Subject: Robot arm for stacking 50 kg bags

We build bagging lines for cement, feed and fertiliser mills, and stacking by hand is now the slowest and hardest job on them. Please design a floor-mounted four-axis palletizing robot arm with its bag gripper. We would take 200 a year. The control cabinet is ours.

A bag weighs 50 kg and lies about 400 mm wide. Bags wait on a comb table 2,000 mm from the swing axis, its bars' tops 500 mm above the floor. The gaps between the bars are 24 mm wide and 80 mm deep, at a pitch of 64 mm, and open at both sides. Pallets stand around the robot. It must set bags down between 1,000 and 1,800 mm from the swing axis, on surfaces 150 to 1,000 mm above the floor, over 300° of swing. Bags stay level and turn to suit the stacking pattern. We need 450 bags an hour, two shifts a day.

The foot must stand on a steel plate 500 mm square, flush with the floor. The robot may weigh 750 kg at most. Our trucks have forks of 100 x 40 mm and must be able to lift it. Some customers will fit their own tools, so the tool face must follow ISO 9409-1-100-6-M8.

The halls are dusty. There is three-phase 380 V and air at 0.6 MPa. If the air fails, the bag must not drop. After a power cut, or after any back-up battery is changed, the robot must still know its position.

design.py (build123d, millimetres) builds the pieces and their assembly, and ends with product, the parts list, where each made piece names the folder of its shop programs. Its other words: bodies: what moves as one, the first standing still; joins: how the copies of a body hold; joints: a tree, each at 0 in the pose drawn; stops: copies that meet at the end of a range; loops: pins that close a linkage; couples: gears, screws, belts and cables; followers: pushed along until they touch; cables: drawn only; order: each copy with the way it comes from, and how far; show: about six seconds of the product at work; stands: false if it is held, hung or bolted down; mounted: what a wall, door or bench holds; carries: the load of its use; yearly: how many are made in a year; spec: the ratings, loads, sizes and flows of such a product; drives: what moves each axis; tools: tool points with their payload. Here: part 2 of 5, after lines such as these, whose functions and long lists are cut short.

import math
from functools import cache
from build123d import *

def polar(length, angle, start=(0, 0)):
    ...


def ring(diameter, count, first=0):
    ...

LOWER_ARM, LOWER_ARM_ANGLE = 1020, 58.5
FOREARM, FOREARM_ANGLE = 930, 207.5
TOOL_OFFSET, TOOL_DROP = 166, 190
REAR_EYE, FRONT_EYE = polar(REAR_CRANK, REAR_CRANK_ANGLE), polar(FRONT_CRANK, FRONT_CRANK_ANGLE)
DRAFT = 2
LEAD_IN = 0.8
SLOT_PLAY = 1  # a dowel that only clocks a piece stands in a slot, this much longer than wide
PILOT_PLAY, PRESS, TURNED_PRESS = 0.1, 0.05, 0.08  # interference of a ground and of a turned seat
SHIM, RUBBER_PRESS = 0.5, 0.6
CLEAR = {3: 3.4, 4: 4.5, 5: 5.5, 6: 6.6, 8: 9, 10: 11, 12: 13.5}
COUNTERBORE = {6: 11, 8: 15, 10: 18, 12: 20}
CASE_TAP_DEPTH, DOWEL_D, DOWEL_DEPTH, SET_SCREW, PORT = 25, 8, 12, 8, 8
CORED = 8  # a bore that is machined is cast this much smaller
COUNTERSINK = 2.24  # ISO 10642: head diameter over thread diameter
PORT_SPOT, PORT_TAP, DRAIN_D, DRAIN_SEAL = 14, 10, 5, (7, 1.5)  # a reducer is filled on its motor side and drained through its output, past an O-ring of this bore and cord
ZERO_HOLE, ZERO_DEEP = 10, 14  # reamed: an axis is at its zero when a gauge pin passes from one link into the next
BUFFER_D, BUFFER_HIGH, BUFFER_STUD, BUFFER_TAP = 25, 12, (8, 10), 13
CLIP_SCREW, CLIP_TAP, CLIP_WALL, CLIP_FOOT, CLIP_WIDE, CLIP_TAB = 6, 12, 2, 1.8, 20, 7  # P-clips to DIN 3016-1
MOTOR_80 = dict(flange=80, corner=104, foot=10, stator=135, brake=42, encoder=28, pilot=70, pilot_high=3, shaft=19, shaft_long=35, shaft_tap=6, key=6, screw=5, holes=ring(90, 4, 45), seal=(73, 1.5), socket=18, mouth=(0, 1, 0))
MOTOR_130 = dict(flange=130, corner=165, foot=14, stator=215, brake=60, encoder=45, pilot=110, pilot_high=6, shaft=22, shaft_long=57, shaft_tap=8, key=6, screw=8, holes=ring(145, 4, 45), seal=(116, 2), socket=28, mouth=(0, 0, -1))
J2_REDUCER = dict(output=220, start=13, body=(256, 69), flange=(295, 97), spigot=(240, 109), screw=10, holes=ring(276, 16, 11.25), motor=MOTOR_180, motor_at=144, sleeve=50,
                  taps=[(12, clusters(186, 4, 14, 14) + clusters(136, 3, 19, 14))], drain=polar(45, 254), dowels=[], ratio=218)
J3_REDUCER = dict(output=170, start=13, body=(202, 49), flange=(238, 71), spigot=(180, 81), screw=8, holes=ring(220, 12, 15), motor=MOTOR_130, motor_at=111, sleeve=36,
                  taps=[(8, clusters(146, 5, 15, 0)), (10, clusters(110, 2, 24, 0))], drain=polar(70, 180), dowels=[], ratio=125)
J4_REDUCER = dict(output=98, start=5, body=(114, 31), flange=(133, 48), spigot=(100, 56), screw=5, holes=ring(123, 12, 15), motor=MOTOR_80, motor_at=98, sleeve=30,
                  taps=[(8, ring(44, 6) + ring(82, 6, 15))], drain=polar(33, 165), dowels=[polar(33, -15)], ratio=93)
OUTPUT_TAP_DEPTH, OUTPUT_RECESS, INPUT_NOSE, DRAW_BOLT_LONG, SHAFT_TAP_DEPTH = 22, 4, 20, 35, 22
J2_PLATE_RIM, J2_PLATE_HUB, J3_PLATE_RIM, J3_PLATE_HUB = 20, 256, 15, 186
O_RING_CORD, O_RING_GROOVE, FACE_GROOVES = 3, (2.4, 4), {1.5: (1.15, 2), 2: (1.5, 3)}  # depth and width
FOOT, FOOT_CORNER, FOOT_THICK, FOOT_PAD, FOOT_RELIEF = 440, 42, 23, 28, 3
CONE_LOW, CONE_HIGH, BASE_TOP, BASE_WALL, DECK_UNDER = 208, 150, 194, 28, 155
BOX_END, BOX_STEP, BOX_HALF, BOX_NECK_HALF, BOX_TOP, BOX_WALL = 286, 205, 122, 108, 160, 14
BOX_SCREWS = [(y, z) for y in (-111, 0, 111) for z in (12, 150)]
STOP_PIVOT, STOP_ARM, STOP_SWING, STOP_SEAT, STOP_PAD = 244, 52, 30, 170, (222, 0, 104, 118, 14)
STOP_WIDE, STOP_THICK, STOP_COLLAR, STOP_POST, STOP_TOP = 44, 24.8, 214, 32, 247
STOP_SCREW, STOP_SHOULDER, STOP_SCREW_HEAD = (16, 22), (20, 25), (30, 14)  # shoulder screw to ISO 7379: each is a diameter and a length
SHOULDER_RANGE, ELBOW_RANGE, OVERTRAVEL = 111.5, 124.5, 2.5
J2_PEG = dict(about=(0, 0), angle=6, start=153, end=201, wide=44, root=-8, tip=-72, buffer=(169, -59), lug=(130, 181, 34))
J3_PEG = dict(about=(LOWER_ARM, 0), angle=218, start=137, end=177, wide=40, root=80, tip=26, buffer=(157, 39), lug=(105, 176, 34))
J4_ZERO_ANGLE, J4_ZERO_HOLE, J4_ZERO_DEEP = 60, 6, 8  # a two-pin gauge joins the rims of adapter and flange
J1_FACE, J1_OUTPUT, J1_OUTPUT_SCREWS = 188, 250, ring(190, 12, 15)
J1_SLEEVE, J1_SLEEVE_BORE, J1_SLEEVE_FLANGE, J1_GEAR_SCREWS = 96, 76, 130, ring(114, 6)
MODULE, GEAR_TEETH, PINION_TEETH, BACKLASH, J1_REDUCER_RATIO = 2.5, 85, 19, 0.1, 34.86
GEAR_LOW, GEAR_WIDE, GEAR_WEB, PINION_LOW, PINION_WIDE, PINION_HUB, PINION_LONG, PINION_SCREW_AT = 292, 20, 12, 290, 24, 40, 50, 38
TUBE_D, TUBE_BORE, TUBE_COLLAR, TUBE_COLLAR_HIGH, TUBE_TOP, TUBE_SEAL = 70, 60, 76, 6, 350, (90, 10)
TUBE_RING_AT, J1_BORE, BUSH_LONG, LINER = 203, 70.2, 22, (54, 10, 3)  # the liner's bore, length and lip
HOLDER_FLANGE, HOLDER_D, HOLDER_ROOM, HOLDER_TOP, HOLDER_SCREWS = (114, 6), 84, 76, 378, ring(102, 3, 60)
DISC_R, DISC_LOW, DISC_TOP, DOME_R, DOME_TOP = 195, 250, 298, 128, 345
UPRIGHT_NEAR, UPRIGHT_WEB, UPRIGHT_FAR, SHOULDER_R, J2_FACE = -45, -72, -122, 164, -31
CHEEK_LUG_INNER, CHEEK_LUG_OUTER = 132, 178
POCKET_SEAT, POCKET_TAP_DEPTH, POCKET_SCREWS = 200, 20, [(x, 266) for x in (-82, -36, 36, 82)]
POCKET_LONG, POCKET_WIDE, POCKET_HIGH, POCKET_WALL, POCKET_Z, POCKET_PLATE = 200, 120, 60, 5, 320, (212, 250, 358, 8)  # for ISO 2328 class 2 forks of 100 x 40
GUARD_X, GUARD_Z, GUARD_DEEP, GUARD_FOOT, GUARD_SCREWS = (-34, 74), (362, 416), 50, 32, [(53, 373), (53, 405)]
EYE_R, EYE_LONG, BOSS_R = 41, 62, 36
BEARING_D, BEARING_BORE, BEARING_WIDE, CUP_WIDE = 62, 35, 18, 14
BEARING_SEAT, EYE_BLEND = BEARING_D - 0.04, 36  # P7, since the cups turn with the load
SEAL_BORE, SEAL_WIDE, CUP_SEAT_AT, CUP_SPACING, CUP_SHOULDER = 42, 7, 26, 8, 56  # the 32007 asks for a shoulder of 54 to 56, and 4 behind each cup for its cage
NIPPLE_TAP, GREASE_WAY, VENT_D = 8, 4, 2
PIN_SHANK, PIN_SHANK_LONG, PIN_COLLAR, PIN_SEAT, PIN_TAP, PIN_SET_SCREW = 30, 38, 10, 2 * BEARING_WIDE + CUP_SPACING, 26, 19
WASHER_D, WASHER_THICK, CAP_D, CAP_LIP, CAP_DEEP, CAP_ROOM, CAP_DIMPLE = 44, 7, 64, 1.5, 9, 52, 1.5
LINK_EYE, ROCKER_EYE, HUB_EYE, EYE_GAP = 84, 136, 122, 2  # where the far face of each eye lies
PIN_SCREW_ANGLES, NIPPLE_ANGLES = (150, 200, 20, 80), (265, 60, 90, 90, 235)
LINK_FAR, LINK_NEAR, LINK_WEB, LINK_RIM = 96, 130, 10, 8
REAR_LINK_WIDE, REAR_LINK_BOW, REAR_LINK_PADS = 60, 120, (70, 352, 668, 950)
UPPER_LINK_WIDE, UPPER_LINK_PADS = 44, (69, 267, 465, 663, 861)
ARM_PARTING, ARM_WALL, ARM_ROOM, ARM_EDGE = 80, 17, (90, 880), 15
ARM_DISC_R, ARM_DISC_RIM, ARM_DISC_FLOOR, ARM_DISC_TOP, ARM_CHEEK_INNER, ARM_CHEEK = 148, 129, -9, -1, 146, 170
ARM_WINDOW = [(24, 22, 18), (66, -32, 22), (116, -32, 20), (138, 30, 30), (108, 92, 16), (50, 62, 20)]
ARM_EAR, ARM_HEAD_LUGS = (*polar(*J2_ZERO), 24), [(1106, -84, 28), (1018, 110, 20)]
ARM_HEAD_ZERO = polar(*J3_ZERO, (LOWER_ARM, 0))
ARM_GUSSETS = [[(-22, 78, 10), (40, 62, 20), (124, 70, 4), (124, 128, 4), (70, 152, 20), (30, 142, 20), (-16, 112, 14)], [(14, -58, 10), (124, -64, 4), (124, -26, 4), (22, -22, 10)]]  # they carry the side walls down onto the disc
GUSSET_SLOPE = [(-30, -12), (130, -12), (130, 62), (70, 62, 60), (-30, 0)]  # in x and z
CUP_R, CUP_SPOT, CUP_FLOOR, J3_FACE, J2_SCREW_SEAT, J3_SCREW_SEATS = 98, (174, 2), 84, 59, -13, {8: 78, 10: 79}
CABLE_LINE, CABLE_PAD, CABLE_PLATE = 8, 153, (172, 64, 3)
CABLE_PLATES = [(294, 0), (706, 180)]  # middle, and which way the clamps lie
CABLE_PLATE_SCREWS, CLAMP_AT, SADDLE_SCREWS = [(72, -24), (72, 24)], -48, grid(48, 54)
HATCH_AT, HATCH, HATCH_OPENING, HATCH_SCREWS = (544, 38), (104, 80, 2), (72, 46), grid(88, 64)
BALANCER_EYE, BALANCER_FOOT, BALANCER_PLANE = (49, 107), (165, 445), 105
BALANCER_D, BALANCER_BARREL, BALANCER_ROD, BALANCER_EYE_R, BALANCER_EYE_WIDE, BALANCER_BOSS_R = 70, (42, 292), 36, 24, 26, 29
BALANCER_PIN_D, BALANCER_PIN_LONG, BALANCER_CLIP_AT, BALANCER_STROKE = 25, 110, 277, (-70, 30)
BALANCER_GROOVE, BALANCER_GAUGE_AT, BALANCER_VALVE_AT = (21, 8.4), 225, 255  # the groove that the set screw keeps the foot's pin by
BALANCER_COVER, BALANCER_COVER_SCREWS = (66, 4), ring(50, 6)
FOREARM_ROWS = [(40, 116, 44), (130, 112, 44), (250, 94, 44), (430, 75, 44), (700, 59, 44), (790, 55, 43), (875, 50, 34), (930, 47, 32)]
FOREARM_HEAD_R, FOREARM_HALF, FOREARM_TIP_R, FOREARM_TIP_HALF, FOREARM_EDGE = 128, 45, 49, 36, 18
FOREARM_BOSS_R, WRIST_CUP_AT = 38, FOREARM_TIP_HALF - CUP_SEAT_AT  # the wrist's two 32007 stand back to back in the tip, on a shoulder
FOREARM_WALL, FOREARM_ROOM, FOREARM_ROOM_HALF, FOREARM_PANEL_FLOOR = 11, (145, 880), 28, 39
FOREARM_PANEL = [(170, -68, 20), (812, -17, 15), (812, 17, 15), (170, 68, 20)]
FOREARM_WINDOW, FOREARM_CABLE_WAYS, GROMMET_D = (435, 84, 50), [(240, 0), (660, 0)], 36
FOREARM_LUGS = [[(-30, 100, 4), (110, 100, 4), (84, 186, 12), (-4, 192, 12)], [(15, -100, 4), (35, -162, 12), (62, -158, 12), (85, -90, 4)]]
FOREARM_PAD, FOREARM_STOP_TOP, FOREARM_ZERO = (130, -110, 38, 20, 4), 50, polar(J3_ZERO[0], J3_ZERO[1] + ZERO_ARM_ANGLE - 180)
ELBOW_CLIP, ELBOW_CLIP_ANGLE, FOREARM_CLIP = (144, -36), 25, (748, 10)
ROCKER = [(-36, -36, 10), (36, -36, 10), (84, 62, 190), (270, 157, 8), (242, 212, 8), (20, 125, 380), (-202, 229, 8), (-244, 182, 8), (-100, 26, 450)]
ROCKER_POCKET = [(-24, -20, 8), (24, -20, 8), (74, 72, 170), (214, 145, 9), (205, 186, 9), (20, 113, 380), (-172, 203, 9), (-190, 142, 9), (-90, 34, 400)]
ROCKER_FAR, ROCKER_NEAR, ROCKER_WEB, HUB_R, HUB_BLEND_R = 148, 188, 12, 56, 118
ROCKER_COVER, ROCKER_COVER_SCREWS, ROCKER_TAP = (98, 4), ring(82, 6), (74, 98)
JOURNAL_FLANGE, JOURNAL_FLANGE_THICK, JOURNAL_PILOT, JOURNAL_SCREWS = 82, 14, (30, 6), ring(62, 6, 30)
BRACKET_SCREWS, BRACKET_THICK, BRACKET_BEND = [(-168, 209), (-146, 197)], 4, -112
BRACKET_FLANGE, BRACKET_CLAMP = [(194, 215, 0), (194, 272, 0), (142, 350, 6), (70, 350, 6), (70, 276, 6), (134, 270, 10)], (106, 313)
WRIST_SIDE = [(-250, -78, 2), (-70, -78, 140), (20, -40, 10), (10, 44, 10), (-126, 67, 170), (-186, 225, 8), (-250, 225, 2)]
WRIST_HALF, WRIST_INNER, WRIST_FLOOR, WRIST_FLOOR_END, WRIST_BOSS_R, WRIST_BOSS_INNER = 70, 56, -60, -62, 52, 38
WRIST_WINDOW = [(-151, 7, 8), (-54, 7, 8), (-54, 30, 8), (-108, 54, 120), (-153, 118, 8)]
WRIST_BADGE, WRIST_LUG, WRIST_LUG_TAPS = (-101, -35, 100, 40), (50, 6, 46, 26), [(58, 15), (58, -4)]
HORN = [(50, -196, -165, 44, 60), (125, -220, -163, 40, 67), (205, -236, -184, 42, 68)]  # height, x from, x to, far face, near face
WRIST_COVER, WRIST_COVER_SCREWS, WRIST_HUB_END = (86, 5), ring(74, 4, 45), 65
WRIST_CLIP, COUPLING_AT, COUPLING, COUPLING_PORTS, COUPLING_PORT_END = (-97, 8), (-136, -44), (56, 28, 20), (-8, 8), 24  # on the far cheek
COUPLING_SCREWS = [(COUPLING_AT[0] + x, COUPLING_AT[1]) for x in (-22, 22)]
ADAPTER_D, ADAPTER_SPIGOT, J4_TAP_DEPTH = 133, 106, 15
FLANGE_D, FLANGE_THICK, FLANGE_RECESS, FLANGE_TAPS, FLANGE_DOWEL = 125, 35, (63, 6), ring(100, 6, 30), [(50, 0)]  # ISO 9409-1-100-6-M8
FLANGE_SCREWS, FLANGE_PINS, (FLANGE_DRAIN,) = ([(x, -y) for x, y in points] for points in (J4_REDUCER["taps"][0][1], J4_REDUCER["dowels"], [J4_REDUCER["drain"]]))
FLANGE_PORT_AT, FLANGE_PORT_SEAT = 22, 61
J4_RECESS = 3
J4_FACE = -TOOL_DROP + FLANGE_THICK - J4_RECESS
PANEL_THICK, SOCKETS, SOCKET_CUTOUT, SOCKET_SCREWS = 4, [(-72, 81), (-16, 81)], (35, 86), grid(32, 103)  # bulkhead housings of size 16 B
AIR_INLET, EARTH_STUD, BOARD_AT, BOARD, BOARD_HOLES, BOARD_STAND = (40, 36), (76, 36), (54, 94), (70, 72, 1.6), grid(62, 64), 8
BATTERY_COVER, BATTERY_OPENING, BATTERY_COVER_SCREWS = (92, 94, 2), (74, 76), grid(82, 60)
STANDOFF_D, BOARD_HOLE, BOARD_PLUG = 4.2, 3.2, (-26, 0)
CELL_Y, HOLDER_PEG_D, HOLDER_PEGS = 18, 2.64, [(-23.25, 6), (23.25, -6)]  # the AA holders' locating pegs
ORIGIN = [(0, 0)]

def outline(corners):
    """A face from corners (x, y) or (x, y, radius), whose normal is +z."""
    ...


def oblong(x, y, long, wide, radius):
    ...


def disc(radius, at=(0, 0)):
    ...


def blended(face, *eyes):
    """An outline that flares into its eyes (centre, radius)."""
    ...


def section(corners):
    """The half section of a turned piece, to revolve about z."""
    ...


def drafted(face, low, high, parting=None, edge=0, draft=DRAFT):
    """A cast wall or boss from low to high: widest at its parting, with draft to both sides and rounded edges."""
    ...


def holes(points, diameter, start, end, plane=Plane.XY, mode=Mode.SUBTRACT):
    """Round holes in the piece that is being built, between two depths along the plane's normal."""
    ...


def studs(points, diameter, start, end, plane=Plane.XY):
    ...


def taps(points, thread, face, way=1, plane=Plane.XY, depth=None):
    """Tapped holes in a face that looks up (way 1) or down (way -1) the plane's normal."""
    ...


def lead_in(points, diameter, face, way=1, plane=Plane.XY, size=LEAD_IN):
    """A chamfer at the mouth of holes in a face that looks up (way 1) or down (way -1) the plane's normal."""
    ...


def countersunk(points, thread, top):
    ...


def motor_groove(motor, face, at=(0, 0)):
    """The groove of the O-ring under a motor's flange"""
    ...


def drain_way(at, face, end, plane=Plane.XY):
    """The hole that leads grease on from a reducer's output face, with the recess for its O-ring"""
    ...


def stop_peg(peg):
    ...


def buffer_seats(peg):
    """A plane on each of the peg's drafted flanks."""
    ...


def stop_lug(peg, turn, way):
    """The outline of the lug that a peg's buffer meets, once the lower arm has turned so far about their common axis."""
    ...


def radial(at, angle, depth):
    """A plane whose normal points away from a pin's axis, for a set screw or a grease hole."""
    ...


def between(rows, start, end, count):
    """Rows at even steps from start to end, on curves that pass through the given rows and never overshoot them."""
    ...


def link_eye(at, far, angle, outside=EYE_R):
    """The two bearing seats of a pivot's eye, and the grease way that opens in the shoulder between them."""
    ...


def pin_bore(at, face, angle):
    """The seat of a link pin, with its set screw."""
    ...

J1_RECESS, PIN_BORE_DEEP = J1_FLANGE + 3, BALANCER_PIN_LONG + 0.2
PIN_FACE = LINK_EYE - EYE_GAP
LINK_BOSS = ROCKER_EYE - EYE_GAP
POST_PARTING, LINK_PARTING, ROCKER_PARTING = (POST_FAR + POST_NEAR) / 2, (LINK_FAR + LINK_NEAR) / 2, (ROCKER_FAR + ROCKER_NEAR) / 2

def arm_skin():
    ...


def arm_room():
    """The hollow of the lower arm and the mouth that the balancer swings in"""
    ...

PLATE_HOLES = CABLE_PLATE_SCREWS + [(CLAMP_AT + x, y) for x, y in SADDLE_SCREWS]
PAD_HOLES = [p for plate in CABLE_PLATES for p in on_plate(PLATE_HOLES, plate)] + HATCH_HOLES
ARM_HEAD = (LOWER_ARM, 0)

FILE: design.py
ARM_DISC_BACK = J2_FACE - OUTPUT_RECESS
ARM_DRAINS = [(J2_REDUCER["drain"], J2_FACE, ARM_DISC_FLOOR), ((LOWER_ARM + J3_REDUCER["drain"][0], J3_REDUCER["drain"][1]), J3_FACE, CUP_FLOOR)]


@cache
def arm_outside(stock=0):
    with BuildPart() as arm:
        add(arm_skin())
        for middle, _ in CABLE_PLATES:
            add(drafted(oblong(middle, CABLE_LINE, CABLE_PLATE[0] + 2, CABLE_PLATE[1] + 4, 8), CABLE_PAD - 22, CABLE_PAD + stock, CABLE_PAD - 22))
        add(drafted(oblong(*HATCH_AT, HATCH[0] + 4, HATCH[1] + 4, 8), CABLE_PAD - 12, CABLE_PAD + stock, CABLE_PAD - 12))
        for x, y, radius in ARM_HEAD_LUGS:
            add(drafted(disc(radius, (x, y)), J3_FACE - 2, ARM_PARTING + 18, ARM_PARTING, 4))
        add(drafted(disc(CUP_R, ARM_HEAD), CUP_FLOOR + CUP_SPOT[1], 160, 160, 5), mode=Mode.SUBTRACT)
        for peg in (J2_PEG, J3_PEG):
            add(stop_peg(peg))
    return arm.part


@cache
def arm_gussets():
    with BuildPart() as gussets:
        for gusset in ARM_GUSSETS:
            add(drafted(outline(gusset), ARM_DISC_FLOOR - 2, ARM_PARTING, ARM_DISC_FLOOR - 2))
        extrude(Plane.XZ * outline(GUSSET_SLOPE), 2 * ARM_DISC_R, both=True, mode=Mode.INTERSECT)
    return gussets.part


@cache
def arm_casting(stock=0):
    with BuildPart() as arm:
        add(arm_outside(stock))
        add(arm_room(), mode=Mode.SUBTRACT)
        # the disc on the shoulder reducer, with its rim, hub and three ribs
        revolve(Plane.XZ * outline([(0, ARM_DISC_BACK), (ARM_DISC_R - 1, ARM_DISC_BACK, 3), (ARM_DISC_R, ARM_DISC_TOP, 5), (ARM_DISC_RIM + 2, ARM_DISC_TOP, 3),
                                    (ARM_DISC_RIM - 2, ARM_DISC_FLOOR + 2, 3), (32, ARM_DISC_FLOOR + 2, 3), (28, ARM_DISC_TOP + 2, 3), (0, ARM_DISC_TOP + 2)]), Axis.Z)
        with PolarLocations(0, 3, 75):
            add(drafted(oblong(80, 0, 112, 12, 5), ARM_DISC_FLOOR - 2, ARM_DISC_TOP - 1, ARM_DISC_FLOOR - 2, 3, draft=8))
        add(drafted(oblong(ARM_EAR[0] + 14, ARM_EAR[1] - 14, 2 * ARM_EAR[2] + 28, 2 * ARM_EAR[2] + 12, ARM_EAR[2]), ARM_DISC_BACK + 2, ARM_DISC_TOP - 3, edge=3))
        add(arm_gussets())
        # bosses of the balancer's pin
        gap = BALANCER_EYE_WIDE / 2 + 1
        boss = Pos(*BALANCER_EYE) * Rot(0, 0, 45) * oblong(12, 0, 2 * BALANCER_BOSS_R + 24, 2 * BALANCER_BOSS_R, BALANCER_BOSS_R - 1)
        extrude(Pos(0, 0, 44) * boss, BALANCER_PLANE - gap - 44)
        extrude(Pos(0, 0, BALANCER_PLANE + gap) * boss, ARM_CHEEK_INNER + 4 - BALANCER_PLANE - gap)
        add(drafted(outline(ARM_WINDOW), ARM_CHEEK_INNER - 8, ARM_CHEEK + 2, ARM_CHEEK + 2, draft=6), mode=Mode.SUBTRACT)
        extrude(Pos(0, 0, CABLE_PAD - 25) * oblong(*HATCH_AT, *HATCH_OPENING, 14), 40, mode=Mode.SUBTRACT)
    return arm.part


def make_lower_arm():
    head = Plane(origin=(*ARM_HEAD, 0))
    with BuildPart() as arm:
        add(arm_casting())
        holes(ORIGIN, J2_REDUCER["output"], ARM_DISC_BACK - 1, J2_FACE)
        lead_in(ORIGIN, J2_REDUCER["output"], ARM_DISC_BACK, -1)
        for thread, points in J2_REDUCER["taps"]:
            holes(points, CLEAR[thread], J2_FACE - 1, J2_SCREW_SEAT)
            holes(points, COUNTERBORE[thread], J2_SCREW_SEAT, ARM_DISC_TOP + 12)
        holes([ARM_HEAD], CUP_SPOT[0], CUP_FLOOR, CUP_FLOOR + 5)
        holes([ARM_HEAD], J3_REDUCER["output"], J3_FACE - OUTPUT_RECESS - 1, J3_FACE)
        lead_in([ARM_HEAD], J3_REDUCER["output"], J3_FACE - OUTPUT_RECESS, -1)
        for thread, points in J3_REDUCER["taps"]:
            holes(points, CLEAR[thread], J3_FACE - 1, CUP_FLOOR, head)
            holes(points, COUNTERBORE[thread], J3_SCREW_SEATS[thread], CUP_FLOOR + 1, head)
        holes([ARM_HEAD], JOURNAL_PILOT[0], CUP_FLOOR - JOURNAL_PILOT[1] - 1, CUP_FLOOR + 1)
        lead_in([ARM_HEAD], JOURNAL_PILOT[0], CUP_FLOOR)
        holes(JOURNAL_SCREWS, 8, J3_FACE - 1, CUP_FLOOR + 1, head)
        seat = ARM_CHEEK - BALANCER_COVER[1]
        holes([BALANCER_EYE], BALANCER_COVER[0] + 1, seat, ARM_CHEEK + 1)
        holes([BALANCER_EYE], BALANCER_PIN_D, seat - PIN_BORE_DEEP, seat)
        lead_in([BALANCER_EYE], BALANCER_PIN_D, seat)
        taps(BALANCER_COVER_SCREWS, 4, seat, 1, Plane(origin=(*BALANCER_EYE, 0)))
        taps(PAD_HOLES, 5, CABLE_PAD)
        holes([ARM_EAR[:2]], ZERO_HOLE, ARM_DISC_BACK, ARM_DISC_TOP)
        holes([ARM_HEAD_ZERO], ZERO_HOLE, J3_FACE - 6, ARM_PARTING + 32)
        for seat in buffer_seats(J2_PEG) + buffer_seats(J3_PEG):
            taps(ORIGIN, BUFFER_STUD[0], 0, 1, seat, BUFFER_TAP)
        for at, face, seat in ARM_DRAINS:
            drain_way(at, face, seat)
            taps([at], PORT, seat, depth=PORT_TAP)
        holes([J2_REDUCER["drain"]], PORT_SPOT, ARM_DISC_FLOOR, ARM_DISC_TOP)
    return arm.part


def forearm_section(x, deep, wide, edge=FOREARM_EDGE):
    lean = wide * math.tan(math.radians(DRAFT))
    return Plane.YZ.offset(x) * outline([(deep, 0), (deep - lean, wide, edge), (lean - deep, wide, edge), (-deep, 0), (lean - deep, -wide, edge), (deep - lean, -wide, edge)])


@cache
def forearm_room():
    """The window of the forearm, and its hollow"""
    with BuildPart() as room:
        loft([forearm_section(x, deep - FOREARM_WALL, min(FOREARM_ROOM_HALF, wide - FOREARM_WALL - 2), 10) for x, deep, wide in between(FOREARM_ROWS, *FOREARM_ROOM, 18)])
        x, long, wide = FOREARM_WINDOW
        extrude(oblong(x, 0, long, wide, wide / 2 - 1), FOREARM_HALF + 1, both=True)
    return room.part


J3_SEAT = J3_FACE - J3_REDUCER["body"][1]
FOREARM_TIP, J3_RECESS = (FOREARM, 0), J3_REDUCER["flange"][0] + 3
FOREARM_FAR = -FOREARM_ROWS[0][2]


@cache
def forearm_skin(stock=0):
    with BuildPart() as forearm:
        loft([forearm_section(*row) for row in between(FOREARM_ROWS, FOREARM_ROWS[0][0], FOREARM, 46)])
        for way in (1, -1):
            low, high = sorted((way * FOREARM_PANEL_FLOOR, way * (FOREARM_HALF + 1)))
            add(drafted(outline(FOREARM_PANEL), low, high, way * (FOREARM_HALF + 1), 3, draft=20), mode=Mode.SUBTRACT)
        add(drafted(disc(FOREARM_HEAD_R), -FOREARM_HALF, FOREARM_HALF, edge=6))
        add(drafted(disc(FOREARM_TIP_R, FOREARM_TIP), -FOREARM_TIP_HALF + 1, FOREARM_TIP_HALF - 1, edge=8))
        add(drafted(disc(FOREARM_BOSS_R, FOREARM_TIP), -FOREARM_TIP_HALF - stock, FOREARM_TIP_HALF + stock))
        for lug in FOREARM_LUGS:
            add(drafted(outline(lug), -22, 22, edge=3))
        add(drafted(oblong(*FOREARM_PAD), -22, 22, edge=2))
        for elbow, way in ((-OVERTRAVEL, -1), (ELBOW_RANGE + OVERTRAVEL, 1)):
            add(drafted(stop_lug(J3_PEG, LOWER_ARM_ANGLE - FOREARM_ANGLE + elbow, way), -20, FOREARM_STOP_TOP, 0, 2))
    return forearm.part


def make_forearm():
    with BuildPart() as forearm:
        add(forearm_skin())
        add(forearm_room(), mode=Mode.SUBTRACT)
        holes(ORIGIN, J3_REDUCER["body"][0], J3_SEAT - 1, FOREARM_HALF + 1)
        holes(FOREARM_CABLE_WAYS, GROMMET_D, -FOREARM_HALF - 1, 0)
        holes(ORIGIN, J3_RECESS, -FOREARM_HALF - 1, J3_SEAT)
        lead_in(ORIGIN, J3_REDUCER["body"][0], J3_SEAT, -1)
        lead_in(ORIGIN, J3_REDUCER["body"][0], FOREARM_HALF, size=2 * LEAD_IN)
        taps(J3_REDUCER["holes"], 8, J3_SEAT, -1, depth=CASE_TAP_DEPTH)
        holes([FOREARM_TIP], CUP_SHOULDER, -FOREARM_HALF, FOREARM_HALF)
        for way in (1, -1):
            holes([FOREARM_TIP], BEARING_SEAT, way * WRIST_CUP_AT, way * FOREARM_HALF)
            lead_in([FOREARM_TIP], BEARING_SEAT, way * FOREARM_TIP_HALF, way)
        holes([FOREARM_ZERO], ZERO_HOLE, FOREARM_HALF - ZERO_DEEP, FOREARM_HALF + 1)
        taps([ELBOW_CLIP], CLIP_SCREW, FOREARM_FAR, -1, depth=CLIP_TAP)
        holes([FOREARM_CLIP], CLIP_SCREW, -FOREARM_HALF, 1 - FOREARM_ROOM_HALF)
    return forearm.part


def pockets(face, far, near, web, edge):
    """The pockets on both sides of a ribbed casting, which leave a web in its middle."""
    middle = (far + near) / 2
    add(drafted(face, middle + web / 2, near + 1, near + 1, edge, draft=6), mode=Mode.SUBTRACT)
    add(drafted(face, far - 1, middle - web / 2, far - 1, edge, draft=6), mode=Mode.SUBTRACT)


@cache
def rocker_casting(stock=0):
    with BuildPart() as rocker:
        add(drafted(blended(outline(ROCKER), (REAR_EYE, EYE_R - 1.5), (FRONT_EYE, EYE_R - 1.5)), ROCKER_FAR, ROCKER_NEAR, edge=3))
        pockets(outline(ROCKER_POCKET), ROCKER_FAR, ROCKER_NEAR, ROCKER_WEB, 4)
        web = ROCKER_PARTING + ROCKER_WEB / 2 - 1
        add(Solid.make_cone(HUB_BLEND_R, HUB_R - 4, ROCKER_NEAR - web - 1, Plane.XY.offset(web)) & drafted(outline(ROCKER_POCKET), web - 1, ROCKER_NEAR, web - 1, draft=-3))
        add(drafted(disc(HUB_R), HUB_EYE - stock, ROCKER_NEAR + 0.5, ROCKER_PARTING))
        for eye in (REAR_EYE, FRONT_EYE):
            add(drafted(disc(EYE_R, eye), ROCKER_EYE - stock, ROCKER_EYE + EYE_LONG + stock, ROCKER_PARTING))
        add(drafted(oblong(0, 105, 10, 96, 4.5), web, ROCKER_NEAR - 3, web, 2.5, draft=5))
        add(drafted(oblong(ROCKER_TAP[0], ROCKER_TAP[1] + 22, 24, 74, 11.5), web, ROCKER_NEAR - 2, web, 3, draft=5))
        (x0, y0), (x1, y1) = BRACKET_SCREWS
        lug = Pos((x0 + x1) / 2, (y0 + y1) / 2) * Rot(0, 0, math.degrees(math.atan2(y1 - y0, x1 - x0))) * oblong(-4, 0, 56, 22, 10)
        add(drafted(lug, ROCKER_PARTING - 4, ROCKER_EYE + EYE_LONG + stock, ROCKER_PARTING))
    return rocker.part


def make_rocker():
    with BuildPart() as rocker:
        add(rocker_casting())
        for eye, angle in zip((REAR_EYE, FRONT_EYE), NIPPLE_ANGLES[2:]):
            link_eye(eye, ROCKER_EYE, angle)
        link_eye((0, 0), HUB_EYE, NIPPLE_ANGLES[4], HUB_R)
        holes(ORIGIN, ROCKER_COVER[0] + 1, HUB_EYE + EYE_LONG, ROCKER_NEAR + 2)
        taps(ROCKER_COVER_SCREWS, 4, HUB_EYE + EYE_LONG)
        taps(BRACKET_SCREWS, 6, ROCKER_EYE + EYE_LONG)
        holes([ROCKER_TAP], 10, ROCKER_FAR, ROCKER_NEAR)
    return rocker.part


def link_ends(eye, boss, stock):
    add(drafted(disc(EYE_R, eye), LINK_EYE - stock, LINK_EYE + EYE_LONG + stock, LINK_PARTING))
    add(drafted(disc(BOSS_R, boss), LINK_FAR - 2, LINK_BOSS + stock, LINK_PARTING))


BOW_R = (LOWER_ARM ** 2 / 4 + REAR_LINK_BOW ** 2) / (2 * REAR_LINK_BOW)


def on_bow(x, out=0):
    """A point of the rear link's arc at x, moved outward from the arc's centre."""
    angle = math.degrees(math.asin((x - LOWER_ARM / 2) / BOW_R))
    return polar(BOW_R + out, angle - 90, (LOWER_ARM / 2, BOW_R - REAR_LINK_BOW))


def bow_band(start, end, wide, radius):
    with BuildSketch() as band:
        with BuildLine():
            for out in (-wide / 2, wide / 2):
                ThreePointArc(on_bow(start, out), on_bow((start + end) / 2, out), on_bow(end, out))
            for x in (start, end):
                Line(on_bow(x, -wide / 2), on_bow(x, wide / 2))
        make_face()
        fillet(band.vertices(), radius)
    return band.face()


@cache
def rear_link_casting(stock=0):
    with BuildPart() as link:
        add(drafted(blended(bow_band(0, LOWER_ARM, REAR_LINK_WIDE, 8), ((0, 0), EYE_R - 1.5), ((LOWER_ARM, 0), BOSS_R - 1.5)), LINK_FAR, LINK_NEAR, edge=3))
        for start, end in zip(REAR_LINK_PADS, REAR_LINK_PADS[1:]):
            pockets(bow_band(start + 30, end - 30, REAR_LINK_WIDE - 2 * LINK_RIM, 10), LINK_FAR, LINK_NEAR, LINK_WEB, 4)
        for x in REAR_LINK_PADS:
            add(drafted(disc(17, on_bow(x)), LINK_FAR - 3, LINK_NEAR + 3, edge=1.5))
        link_ends((0, 0), (LOWER_ARM, 0), stock)
    return link.part


def make_rear_link():
    with BuildPart() as link:
        add(rear_link_casting())
        link_eye((0, 0), LINK_EYE, NIPPLE_ANGLES[0])
        pin_bore((LOWER_ARM, 0), LINK_BOSS, PIN_SCREW_ANGLES[2])
    return link.part


@cache
def upper_link_casting(stock=0):
    with BuildPart() as link:
        add(drafted(blended(oblong(FOREARM / 2, 0, FOREARM, UPPER_LINK_WIDE, 8), (FOREARM_TIP, EYE_R - 1.5), ((0, 0), BOSS_R - 1.5)), LINK_FAR, LINK_NEAR, edge=3))
        for start, end in zip(UPPER_LINK_PADS, UPPER_LINK_PADS[1:]):
            pockets(oblong((start + end) / 2, 0, end - start - 40, UPPER_LINK_WIDE - 2 * LINK_RIM, 8), LINK_FAR, LINK_NEAR, LINK_WEB, 4)
        for x in UPPER_LINK_PADS:
            add(drafted(disc(13, (x, 0)), LINK_FAR - 3, LINK_NEAR + 3, edge=1.5))
        link_ends((FOREARM, 0), (0, 0), stock)
    return link.part


def make_upper_link():
    with BuildPart() as link:
        add(upper_link_casting())
        link_eye((FOREARM, 0), LINK_EYE, NIPPLE_ANGLES[1])
        pin_bore((0, 0), LINK_BOSS, PIN_SCREW_ANGLES[3])
    return link.part


J4_PLANE = Plane(origin=(-TOOL_OFFSET, 0, 0), x_dir=(1, 0, 0), z_dir=(0, 1, 0))
WRIST_UNDER, WRIST_SLOPE = WRIST_SIDE[0][1], [(36, -40, 30), (150, PIN_FACE - 39, 30)]


def wrist_plan(half, start, end):
    """The housing seen from above: round about the tool axis, with two straight cheeks."""
    with BuildPart() as plan:
        studs(ORIGIN, 2 * half, start, end, J4_PLANE)
        with Locations(J4_PLANE.location * Pos(0, 0, start)):
            Box(260, 2 * half, end - start, align=(Align.MIN, Align.CENTER, Align.MIN))
    return plan.part

@cache
def wrist_casting(stock=0):
    with BuildPart() as wrist:
        add(drafted(outline(WRIST_SIDE), -WRIST_HALF - 1, WRIST_HALF + 1, draft=1))
        add(wrist_plan(WRIST_HALF - 1, WRIST_UNDER - 10, 260), mode=Mode.INTERSECT)
        loft([J4_PLANE.offset(y) * oblong((x0 + x1) / 2 + TOOL_OFFSET, -(far + near) / 2, x1 - x0, near - far, 7) for y, x0, x1, far, near in HORN])
        add(wrist_plan(WRIST_INNER, WRIST_FLOOR, 150), mode=Mode.SUBTRACT)
        # the far cheek is lower than the horn, and the floor ends short of the forearm
        extrude(Plane.YZ.offset(-300) * outline([(WRIST_SLOPE[0][0], -90), *WRIST_SLOPE, (260, WRIST_SLOPE[1][1]), (260, -90)]), 300, mode=Mode.SUBTRACT)
        with Locations((WRIST_FLOOR_END, 0, 0)):
            Box(120, 200, 2 * WRIST_INNER, align=(Align.MIN, Align.CENTER, Align.CENTER), mode=Mode.SUBTRACT)
        for way in (1, -1):
            low, high = sorted((way * WRIST_BOSS_INNER, way * (WRIST_HALF + stock)))
            add(drafted(disc(WRIST_BOSS_R), low, high, way * WRIST_INNER))
        add(drafted(disc(BOSS_R, FRONT_EYE), PIN_FACE - 40, PIN_FACE + stock, PIN_FACE - 40))
        x, y, high, wide = WRIST_LUG
        add(drafted(oblong(x, y, wide + 8, high, 12), WRIST_INNER - 2, WRIST_HALF - 3, WRIST_INNER - 2, 2))
        add(drafted(outline(WRIST_WINDOW), WRIST_INNER - 3, WRIST_HALF + 1, WRIST_HALF + 1, draft=5), mode=Mode.SUBTRACT)
        x, y, long, high = WRIST_BADGE
        add(drafted(oblong(x, y, long, high, high / 2 - 1), WRIST_HALF - 3.5, WRIST_HALF + 1, WRIST_HALF + 1, draft=20), mode=Mode.SUBTRACT)
        studs(ORIGIN, ADAPTER_D + 3, WRIST_UNDER - 2 - stock, WRIST_UNDER + 6, J4_PLANE)
        holes(ORIGIN, ADAPTER_SPIGOT - CORED, WRIST_UNDER - 10, WRIST_FLOOR + 1, J4_PLANE)
        holes(ORIGIN, BEARING_D - CORED, -WRIST_HALF - 10, WRIST_HALF + 10)
    return wrist.part


ADAPTER_SEAT = WRIST_UNDER - 2


def make_wrist_housing():
    with BuildPart() as wrist:
        add(wrist_casting())
        holes(ORIGIN, BEARING_SEAT, -WRIST_HALF - 1, WRIST_HALF + 1)
        for way in (1, -1):
            lead_in(ORIGIN, BEARING_SEAT, way * WRIST_HALF, way)
            taps(WRIST_COVER_SCREWS, 4, way * WRIST_HALF, way)
        pin_bore(FRONT_EYE, PIN_FACE, PIN_SCREW_ANGLES[1])
        holes(WRIST_LUG_TAPS, 5, WRIST_INNER - 3, WRIST_HALF)
        holes(COUPLING_SCREWS, 5, -WRIST_HALF, 1 - WRIST_INNER)
        holes([WRIST_CLIP], CLIP_SCREW, -WRIST_HALF, 1 - WRIST_INNER)
        holes(ORIGIN, ADAPTER_SPIGOT, ADAPTER_SEAT - 1, WRIST_FLOOR + 1, J4_PLANE)
        lead_in(ORIGIN, ADAPTER_SPIGOT, ADAPTER_SEAT, -1, J4_PLANE)
        taps(J4_REDUCER["holes"], 5, ADAPTER_SEAT, -1, J4_PLANE, J4_TAP_DEPTH)
    return wrist.part


# Turned pieces. Each profile is the half section: corners (r, z) or (r, z, chamfer).

def plate_profile(reducer, rim, hub):
    """A motor plate: it closes the reducer's case and centres the motor"""
    (outer, low), (spigot, deep), top, pilot = reducer["flange"], reducer["spigot"], reducer["motor_at"], reducer["motor"]["pilot"]
    return [(spigot / 2, low, LEAD_IN), (outer / 2, low, 1), (outer / 2, low + rim, 1), (hub / 2, low + rim), (hub / 2, top, 2), (pilot / 2, top, LEAD_IN), (pilot / 2, deep + 2, 1), (spigot / 2, deep + 2)]


J2_PLATE_PROFILE, J3_PLATE_PROFILE = plate_profile(J2_REDUCER, J2_PLATE_RIM, J2_PLATE_HUB), plate_profile(J3_REDUCER, J3_PLATE_RIM, J3_PLATE_HUB)


def grease_holes(reducer):
    """Fill and vent holes in a motor plate, beside the motor's flange."""
    return ring(reducer["motor"]["flange"] + 26, 2, 90)


def motor_plate(reducer, profile):
    motor, top = reducer["motor"], reducer["motor_at"]
    with BuildPart() as plate:
        revolve(section(profile), Axis.Z)
        holes(reducer["holes"], CLEAR[reducer["screw"]], 0, top)
        taps(motor["holes"], motor["screw"], top)
        motor_groove(motor, top)
        holes(grease_holes(reducer), PORT, reducer["spigot"][1], top)
    return plate.part


def make_j2_motor_plate():
    return motor_plate(J2_REDUCER, J2_PLATE_PROFILE)


def make_j3_motor_plate():
    return motor_plate(J3_REDUCER, J3_PLATE_PROFILE)


ADAPTER_LOW, ADAPTER_SHOULDER, ADAPTER_TOP = J4_REDUCER["flange"][1], ADAPTER_SEAT - J4_FACE, J4_REDUCER["motor_at"]
ADAPTER_PROFILE = [(J4_REDUCER["spigot"][0] / 2, ADAPTER_LOW, LEAD_IN), (ADAPTER_D / 2, ADAPTER_LOW, 0.5), (ADAPTER_D / 2, ADAPTER_SHOULDER, 0.5), ((ADAPTER_SPIGOT - PILOT_PLAY) / 2, ADAPTER_SHOULDER),
                   ((ADAPTER_SPIGOT - PILOT_PLAY) / 2, ADAPTER_TOP, LEAD_IN), (MOTOR_80["pilot"] / 2, ADAPTER_TOP, LEAD_IN), (MOTOR_80["pilot"] / 2, ADAPTER_LOW + 12, 1), (J4_REDUCER["spigot"][0] / 2, ADAPTER_LOW + 12)]
ADAPTER_PORTS = [radial((0, 0), angle, ADAPTER_LOW + 20) for angle in (270, 90)]
PORT_SEAT, ADAPTER_ZERO = ADAPTER_D / 2 - 5, radial((0, 0), J4_ZERO_ANGLE, ADAPTER_LOW + 8)


def make_j4_adapter():
    with BuildPart() as adapter:
        revolve(section(ADAPTER_PROFILE), Axis.Z)
        holes(J4_REDUCER["holes"], CLEAR[5], 0, ADAPTER_TOP)
        taps(MOTOR_80["holes"], 5, ADAPTER_TOP, depth=J4_TAP_DEPTH)
        motor_groove(MOTOR_80, ADAPTER_TOP)
        for port in ADAPTER_PORTS:
            holes(ORIGIN, PORT, 30, ADAPTER_D, port)
            holes(ORIGIN, PORT_SPOT, PORT_SEAT, ADAPTER_D, port)
        holes(ORIGIN, J4_ZERO_HOLE, ADAPTER_D / 2 - J4_ZERO_DEEP, ADAPTER_D, ADAPTER_ZERO)
    return adapter.part


FLANGE_PROFILE = [(0, FLANGE_RECESS[1]), (FLANGE_RECESS[0] / 2, FLANGE_RECESS[1]), (FLANGE_RECESS[0] / 2, 0, 0.5), (FLANGE_D / 2, 0, 1), (FLANGE_D / 2, FLANGE_THICK, 1),
                  (J4_REDUCER["output"] / 2, FLANGE_THICK, 0.5), (J4_REDUCER["output"] / 2, FLANGE_THICK - J4_RECESS), (0, FLANGE_THICK - J4_RECESS)]
FLANGE_SCREW_SEAT, FLANGE_FLOOR = 14, FLANGE_THICK - J4_RECESS
FLANGE_PORT, FLANGE_ZERO = (radial((0, 0), angle, FLANGE_PORT_AT) for angle in (math.degrees(math.atan2(FLANGE_DRAIN[1], FLANGE_DRAIN[0])), J4_ZERO_ANGLE))
FLANGE_SLOT_FLOOR = FLANGE_FLOOR - DOWEL_DEPTH - 1


def dowel_slot(at, diameter):
    """As wide as its dowel, and pointing at the piece's axis."""
    return Pos(*at) * SlotOverall(diameter + SLOT_PLAY, diameter, rotation=math.degrees(math.atan2(at[1], at[0]))).face()


def make_tool_flange():
    slot = dowel_slot(FLANGE_PINS[0], DOWEL_D)
    with BuildPart() as flange:
        revolve(section(FLANGE_PROFILE), Axis.Z)
        holes(FLANGE_SCREWS, CLEAR[8], 0, FLANGE_THICK)
        holes(FLANGE_SCREWS, COUNTERBORE[8], -1, FLANGE_SCREW_SEAT)
        taps(FLANGE_TAPS, 8, 0, -1)
        holes(FLANGE_DOWEL, DOWEL_D, -1, DOWEL_DEPTH)
        extrude(Pos(0, 0, FLANGE_SLOT_FLOOR) * slot, FLANGE_FLOOR - FLANGE_SLOT_FLOOR, mode=Mode.SUBTRACT)
        drain_way(FLANGE_DRAIN, FLANGE_FLOOR, FLANGE_PORT_AT)
        holes(ORIGIN, PORT_SPOT, FLANGE_PORT_SEAT, FLANGE_D, FLANGE_PORT)
        taps(ORIGIN, PORT, FLANGE_PORT_SEAT, 1, FLANGE_PORT, PORT_TAP)
        holes(ORIGIN, DRAIN_D, math.hypot(*FLANGE_DRAIN) - DRAIN_D, FLANGE_PORT_SEAT, FLANGE_PORT)
        holes(ORIGIN, J4_ZERO_HOLE, FLANGE_D / 2 - J4_ZERO_DEEP, FLANGE_D, FLANGE_ZERO)
    return flange.part


TUBE_PROFILE = [(TUBE_BORE / 2, DECK_UNDER - 3, 2), ((TUBE_D + TURNED_PRESS) / 2, DECK_UNDER - 3, LEAD_IN), ((TUBE_D + TURNED_PRESS) / 2, J1_FACE - TUBE_COLLAR_HIGH), (TUBE_COLLAR / 2, J1_FACE - TUBE_COLLAR_HIGH, 0.3),
                (TUBE_COLLAR / 2, J1_FACE - 0.2, 0.3), ((TUBE_D - PILOT_PLAY) / 2, J1_FACE - 0.2), ((TUBE_D - PILOT_PLAY) / 2, TUBE_TOP, 1.5), (TUBE_BORE / 2, TUBE_TOP, 2)]
TUBE_GROOVE = (J1_BORE - 2 * O_RING_GROOVE[0], TUBE_RING_AT - O_RING_GROOVE[1] / 2, TUBE_RING_AT + O_RING_GROOVE[1] / 2)


def make_cable_tube():
    with BuildPart() as tube:
        revolve(section(TUBE_PROFILE), Axis.Z)
        floor, low, high = TUBE_GROOVE
        revolve(section([(floor / 2, low), (TUBE_D, low), (TUBE_D, high), (floor / 2, high)]), Axis.Z, mode=Mode.SUBTRACT)
    return tube.part


HOLDER_PROFILE = [(HOLDER_ROOM / 2, DOME_TOP, 0.5), (HOLDER_FLANGE[0] / 2, DOME_TOP, 0.5), (HOLDER_FLANGE[0] / 2, DOME_TOP + HOLDER_FLANGE[1], 0.5), (HOLDER_D / 2, DOME_TOP + HOLDER_FLANGE[1]),
                  (HOLDER_D / 2, HOLDER_TOP, 1), (TUBE_BORE / 2, HOLDER_TOP, 1.5), (TUBE_BORE / 2, HOLDER_TOP - BUSH_LONG, 1), (HOLDER_ROOM / 2, HOLDER_TOP - BUSH_LONG)]


def make_cable_holder():
    """It turns with the turret and holds the bush over the tube's mouth, so that the leads twist below it and touch no edge"""
    with BuildPart() as holder:
        revolve(section(HOLDER_PROFILE), Axis.Z)
        holes(HOLDER_SCREWS, CLEAR[5], DOME_TOP, DOME_TOP + HOLDER_FLANGE[1])
    return holder.part


def gear_face(teeth):
    """An involute spur gear of 20 degrees, with a tooth on +x."""
    pitch, pressure = MODULE * teeth / 2, math.radians(20)
    base, tip, root = pitch * math.cos(pressure), pitch + MODULE, pitch - 1.25 * MODULE
    involute = lambda r: math.tan(a := math.acos(min(1, base / r))) - a
    half = lambda r: math.degrees((math.pi * MODULE - BACKLASH * 2) / (4 * pitch) + involute(pitch) - involute(r))
    low = max(base, root)
    radii = (low, (low + tip) / 2 - 0.3, tip)
    edges = []
    for k in range(teeth):
        at, on = 360 * k / teeth, 360 * (k + 1) / teeth
        edges += [Edge.make_three_point_arc(*[polar(r, at + way * half(r)) for r in radii]) for way in (-1, 1)]
        edges.append(Edge.make_line(polar(tip, at - half(tip)), polar(tip, at + half(tip))))
        floor = [polar(low, at + half(low)), polar(root, at + half(low)), polar(root, on - half(low)), polar(low, on - half(low))]
        edges += [Edge.make_line(a, b) for a, b in zip(floor, floor[1:]) if math.dist(a, b) > 1e-6]
    return Face(Wire(edges))


GEAR_R, PINION_R = MODULE * (GEAR_TEETH + 2) / 2, MODULE * (PINION_TEETH + 2) / 2
GEAR_PROFILE = [(J1_SLEEVE / 2, 0, LEAD_IN), (GEAR_R, 0), (GEAR_R, GEAR_WIDE), (GEAR_R - 18, GEAR_WIDE, 1), (GEAR_R - 18, GEAR_WEB), (J1_SLEEVE / 2, GEAR_WEB, 0.5)]
PINION_PROFILE = [(MOTOR_130["shaft"] / 2, 0, 0.5), (PINION_R, 0), (PINION_R, PINION_WIDE), (PINION_HUB / 2, PINION_WIDE), (PINION_HUB / 2, PINION_LONG, 1), (MOTOR_130["shaft"] / 2, PINION_LONG, LEAD_IN)]
PINION_KEYWAY = MOTOR_130["shaft"] / 2 + 2.8


def make_centre_gear():
    with BuildPart() as gear:
        revolve(section([(GEAR_R + 1, c[1]) if c[0] == GEAR_R else c for c in GEAR_PROFILE]), Axis.Z)
        holes(J1_GEAR_SCREWS, CLEAR[8], 0, GEAR_WIDE)
        extrude(gear_face(GEAR_TEETH), 60, both=True, mode=Mode.INTERSECT)
    return gear.part


def keyway(reach, wide, start, end, angle=0):
    extrude(Pos(0, 0, start) * Rot(0, 0, angle) * oblong(reach / 2, 0, reach, wide, 0), end - start, mode=Mode.SUBTRACT)


def make_pinion():
    with BuildPart() as pinion:
        revolve(section([(PINION_R + 1, c[1]) if c[0] == PINION_R else c for c in PINION_PROFILE]), Axis.Z)
        keyway(PINION_KEYWAY, MOTOR_130["key"], -1, PINION_LONG + 1)
        holes(ORIGIN, 6, 0, PINION_HUB, radial((0, 0), 90, PINION_SCREW_AT))
        extrude(gear_face(PINION_TEETH), 60, both=True, mode=Mode.INTERSECT)
    return pinion.part


SEAT_R, PIN_END = (BEARING_BORE - 0.02) / 2, PIN_COLLAR + PIN_SEAT - SHIM  # g6: the cones slide on by hand, and the end screw clamps them
PIN_PROFILE = [(0, -PIN_SHANK_LONG), ((PIN_SHANK + PRESS) / 2, -PIN_SHANK_LONG, 1), ((PIN_SHANK + PRESS) / 2, 0), (SEAL_BORE / 2, 0, 0.3), (SEAL_BORE / 2, PIN_COLLAR, LEAD_IN),
               (SEAT_R, PIN_COLLAR), (SEAT_R, PIN_END, 1), (0, PIN_END)]
JOURNAL_COLLAR = HUB_EYE + PIN_COLLAR - EYE_GAP - CUP_FLOOR
JOURNAL_END = JOURNAL_COLLAR + PIN_SEAT - SHIM
JOURNAL_PROFILE = [(0, -JOURNAL_PILOT[1]), ((JOURNAL_PILOT[0] - 0.05) / 2, -JOURNAL_PILOT[1], LEAD_IN), ((JOURNAL_PILOT[0] - 0.05) / 2, 0), (JOURNAL_FLANGE / 2, 0, 0.5), (JOURNAL_FLANGE / 2, JOURNAL_FLANGE_THICK, 1),
                   (SEAL_BORE / 2, JOURNAL_FLANGE_THICK, 2), (SEAL_BORE / 2, JOURNAL_COLLAR, LEAD_IN), (SEAT_R, JOURNAL_COLLAR), (SEAT_R, JOURNAL_END, 1), (0, JOURNAL_END)]


def make_link_pin():
    with BuildPart() as pin:
        revolve(section(PIN_PROFILE), Axis.Z)
        taps(ORIGIN, 10, PIN_END, depth=PIN_TAP)
    return pin.part


def make_rocker_journal():
    with BuildPart() as journal:
        revolve(section(JOURNAL_PROFILE), Axis.Z)
        taps(ORIGIN, 10, JOURNAL_END, depth=PIN_TAP)
        holes(JOURNAL_SCREWS, CLEAR[8], 0, JOURNAL_FLANGE_THICK)
    return journal.part


WASHER_PROFILE = [(CLEAR[10] / 2, 0), (WASHER_D / 2, 0, 0.3), (WASHER_D / 2, WASHER_THICK, 1), (CLEAR[10] / 2, WASHER_THICK, (COUNTERSINK * 10 - CLEAR[10]) / 2)]
CAP_PROFILE = [(VENT_D / 2, -1.5), (CAP_ROOM / 2, -1.5), (CAP_ROOM / 2, -CAP_DEEP, 0.5), ((BEARING_SEAT + TURNED_PRESS) / 2, -CAP_DEEP, LEAD_IN), ((BEARING_SEAT + TURNED_PRESS) / 2, 0), (CAP_D / 2, 0), (CAP_D / 2, CAP_LIP, 0.5), (VENT_D / 2, CAP_LIP, CAP_DIMPLE - VENT_D / 2)]


def turned(profile):
    with BuildPart() as piece:
        revolve(section(profile), Axis.Z)
    return piece.part


def make_end_washer():
    return turned(WASHER_PROFILE)


def make_pivot_cap():
    return turned(CAP_PROFILE)


ROCKER_COVER_PROFILE = [(0, 0), (ROCKER_COVER[0] / 2, 0), (ROCKER_COVER[0] / 2, ROCKER_COVER[1], 0.5), (0, ROCKER_COVER[1])]
BALANCER_COVER_PROFILE = [(0, 0), (BALANCER_COVER[0] / 2, 0), (BALANCER_COVER[0] / 2, BALANCER_COVER[1], 0.5), (0, BALANCER_COVER[1])]
WRIST_SPIGOT = WRIST_HALF - WRIST_HUB_END - SHIM
WRIST_COVER_PROFILE = [(0, -1), (27, -1), (27, -WRIST_SPIGOT), ((BEARING_SEAT - PILOT_PLAY) / 2, -WRIST_SPIGOT, 0.5), ((BEARING_SEAT - PILOT_PLAY) / 2, 0), (WRIST_COVER[0] / 2, 0, 0.3), (WRIST_COVER[0] / 2, WRIST_COVER[1], 0.5), (0, WRIST_COVER[1])]


def cover(profile, screws, top, hole=0):
    with BuildPart() as lid:
        revolve(section(profile), Axis.Z)
        countersunk(screws, 4, top)
        if hole:
            holes(ORIGIN, hole, -top, top)
    return lid.part


def make_rocker_cover():
    return cover(ROCKER_COVER_PROFILE, ROCKER_COVER_SCREWS, ROCKER_COVER[1], VENT_D)


def make_balancer_cover():
    return cover(BALANCER_COVER_PROFILE, BALANCER_COVER_SCREWS, BALANCER_COVER[1])


def make_wrist_cover():
    return cover(WRIST_COVER_PROFILE, WRIST_COVER_SCREWS, WRIST_COVER[1])


def make_nipple_cover():
    """The wrist's far cover: its nipple feeds both bearings through the shaft"""
    return cover(WRIST_COVER_PROFILE, WRIST_COVER_SCREWS, WRIST_COVER[1], PORT)


# The wrist shaft's head is pressed into the far cheek, and the spacer slides in the near one. The end screw clamps both cones between the two, so that the cheeks take none of the bearings' thrust
WRIST_SHAFT_BORE, WRIST_SPACER_D, WASHER_ROOM = 8, BEARING_SEAT - 0.03, WASHER_D + 2
WRIST_CONE_END, WRIST_WASHER_AT = WRIST_CUP_AT + BEARING_WIDE, WRIST_HUB_END - WASHER_THICK
WRIST_SHAFT_END, WRIST_GREASE_WAY = WRIST_WASHER_AT - SHIM, radial((0, 0), 0, 0)
WRIST_SHAFT_PROFILE = [(0, -WRIST_HUB_END), (BEARING_D / 2, -WRIST_HUB_END, 0.5), (BEARING_D / 2, -WRIST_BOSS_INNER, 1), (SEAL_BORE / 2, -WRIST_BOSS_INNER), (SEAL_BORE / 2, -WRIST_CONE_END, LEAD_IN),
                       (SEAT_R, -WRIST_CONE_END), (SEAT_R, WRIST_SHAFT_END, 1), (0, WRIST_SHAFT_END)]
WRIST_SPACER_PROFILE = [(BEARING_BORE / 2, WRIST_CONE_END, 0.5), (SEAL_BORE / 2, WRIST_CONE_END, LEAD_IN), (SEAL_BORE / 2, WRIST_BOSS_INNER), (WRIST_SPACER_D / 2, WRIST_BOSS_INNER, 1), (WRIST_SPACER_D / 2, WRIST_HUB_END, 0.5),
                        (WASHER_ROOM / 2, WRIST_HUB_END, 0.5), (WASHER_ROOM / 2, WRIST_WASHER_AT), (BEARING_BORE / 2, WRIST_WASHER_AT, 0.3)]
BALANCER_PIN_PROFILE = [(0, -BALANCER_PIN_LONG), (BALANCER_PIN_D / 2 - 0.02, -BALANCER_PIN_LONG, 1.5), (BALANCER_PIN_D / 2 - 0.02, 0, 0.3), (0, 0)]
PIN_GROOVE = [(CHEEK_LUG_INNER - CHEEK_LUG_OUTER + way * BALANCER_GROOVE[1]) / 2 for way in (-1, 1)]


def make_wrist_shaft():
    with BuildPart() as shaft:
        revolve(section(WRIST_SHAFT_PROFILE), Axis.Z)
        taps(ORIGIN, 10, WRIST_SHAFT_END, depth=PIN_TAP)
        holes(ORIGIN, WRIST_SHAFT_BORE, -WRIST_HUB_END, GREASE_WAY)
        holes(ORIGIN, GREASE_WAY, 0, BEARING_BORE, WRIST_GREASE_WAY)
    return shaft.part


def make_wrist_spacer():
    return turned(WRIST_SPACER_PROFILE)


def make_balancer_pin():
    with BuildPart() as pin:
        revolve(section(BALANCER_PIN_PROFILE), Axis.Z)
        floor, (low, high) = BALANCER_GROOVE[0] / 2, PIN_GROOVE
        revolve(section([(floor, low), (BALANCER_PIN_D, low), (BALANCER_PIN_D, high), (floor, high)]), Axis.Z, mode=Mode.SUBTRACT)
        taps(ORIGIN, 10, 0)  # for a puller
    return pin.part


# Sheet, plate and sawn pieces of the arm

STOP_HIGH, STOP_COLLAR_HIGH, STOP_POST_AT = STOP_TOP - STOP_SEAT, STOP_COLLAR - STOP_SEAT, (-STOP_ARM, 0)


def stop_foot():
    return Pos(-STOP_ARM / 2, 0) * SlotCenterToCenter(STOP_ARM, STOP_WIDE).face()


def make_swing_stop():
    """About its pivot."""
    foot = stop_foot()
    with BuildPart() as stop:
        extrude(foot, STOP_THICK)
        studs([STOP_POST_AT], STOP_WIDE, 0, STOP_COLLAR_HIGH)
        studs([STOP_POST_AT], STOP_POST, 0, STOP_HIGH)
        holes(ORIGIN, STOP_SHOULDER[0], 0, STOP_THICK)
        lead_in(ORIGIN, STOP_SHOULDER[0], STOP_THICK)
    return stop.part


def make_connector_plate():
    """Its x and y are the base's y and z; it closes the box at the rear."""
    with BuildPart() as plate:
        extrude(oblong(0, (BOX_TOP + FOOT_RELIEF) / 2, 2 * BOX_HALF - 2, BOX_TOP - FOOT_RELIEF, 4), PANEL_THICK)
        holes(BOX_SCREWS, CLEAR[5], 0, PANEL_THICK)
        for at in SOCKETS:
            extrude(oblong(*at, *SOCKET_CUTOUT, 2), PANEL_THICK, mode=Mode.SUBTRACT)
            holes(SOCKET_SCREWS, 4, 0, PANEL_THICK, Plane(origin=(*at, 0)))
        holes([AIR_INLET], 14.5, 0, PANEL_THICK)
        holes([EARTH_STUD], 6, 0, PANEL_THICK)
        extrude(oblong(*BOARD_AT, *BATTERY_OPENING, 4), PANEL_THICK, mode=Mode.SUBTRACT)
        holes(BATTERY_COVER_SCREWS, 4, 0, PANEL_THICK, Plane(origin=(*BOARD_AT, 0)))
    return plate.part


def make_battery_cover():
    """It carries the board, so that the cells come out while the sockets stay shut"""
    wide, high, thick = BATTERY_COVER
    with BuildPart() as lid:
        extrude(oblong(0, 0, wide, high, 4), thick)
        holes(BATTERY_COVER_SCREWS, CLEAR[4], 0, thick)
        holes(BOARD_HOLES, STANDOFF_D, 0, thick)
    return lid.part


def make_battery_board():
    with BuildPart() as board:
        extrude(oblong(0, 0, BOARD[0], BOARD[1], 0), BOARD[2])
        holes(BOARD_HOLES, BOARD_HOLE, 0, BOARD[2])
        holes([(x, y + way * CELL_Y) for x, y in HOLDER_PEGS for way in (1, -1)], HOLDER_PEG_D, 0, BOARD[2])
    return board.part


def make_pocket_plate():
    long, low, high, thick = POCKET_PLATE
    with BuildPart() as plate:
        extrude(outline([(-long / 2, low, 5), (-7, low, 2), (-7, low + 24, 5), (7, low + 24, 5), (7, low, 2), (long / 2, low, 5), (long / 2, high, 5), (-long / 2, high, 5)]), thick)
        holes(POCKET_SCREWS, CLEAR[10], 0, thick)
    return plate.part


def make_pocket_tube():
    with BuildPart() as tube:
        extrude(Plane.YZ * oblong(0, 0, POCKET_WIDE, POCKET_HIGH, 2 * POCKET_WALL), POCKET_LONG / 2, both=True)
        extrude(Plane.YZ * oblong(0, 0, POCKET_WIDE - 2 * POCKET_WALL, POCKET_HIGH - 2 * POCKET_WALL, POCKET_WALL), POCKET_LONG / 2, both=True, mode=Mode.SUBTRACT)
    return tube.part


GUARD_THICK, GUARD_KEY_HOLE = 4, 7


def make_cable_guard():
    """Its x and y are the turret's x and z; z = 0 lies on the cheek."""
    (left, right), t, deep = GUARD_X, GUARD_THICK, GUARD_DEEP
    shape = [(right - GUARD_FOOT, 0), (right, 0, 2 * t), (right, deep, 2 * t), (left, deep), (left, deep - t), (right - t, deep - t, t), (right - t, t, t), (right - GUARD_FOOT, t)]
    with BuildPart() as guard:
        extrude(Plane.XZ.offset(-GUARD_Z[1]) * outline(shape), GUARD_Z[1] - GUARD_Z[0])
        holes(GUARD_SCREWS, CLEAR[6], 0, t)
        holes(GUARD_SCREWS, GUARD_KEY_HOLE, deep - t, deep)
    return guard.part


def make_cable_plate():
    with BuildPart() as plate:
        extrude(oblong(0, 0, CABLE_PLATE[0], CABLE_PLATE[1], 3), CABLE_PLATE[2])
        holes(PLATE_HOLES, CLEAR[5], 0, CABLE_PLATE[2])
    return plate.part


def make_arm_hatch():
    with BuildPart() as hatch:
        extrude(oblong(0, 0, HATCH[0], HATCH[1], 5), HATCH[2])
        holes(HATCH_SCREWS, CLEAR[5], 0, HATCH[2])
    return hatch.part


BRACKET_SEAT = ROCKER_EYE + EYE_LONG
BRACKET_HOLES = [(BRACKET_CLAMP[0] + x, BRACKET_CLAMP[1] + y) for x, y in SADDLE_SCREWS]
BRACKET_OUTSIDE = Plane(origin=(BRACKET_BEND, 0, 0), x_dir=(0, 0, 1), z_dir=(-1, 0, 0))
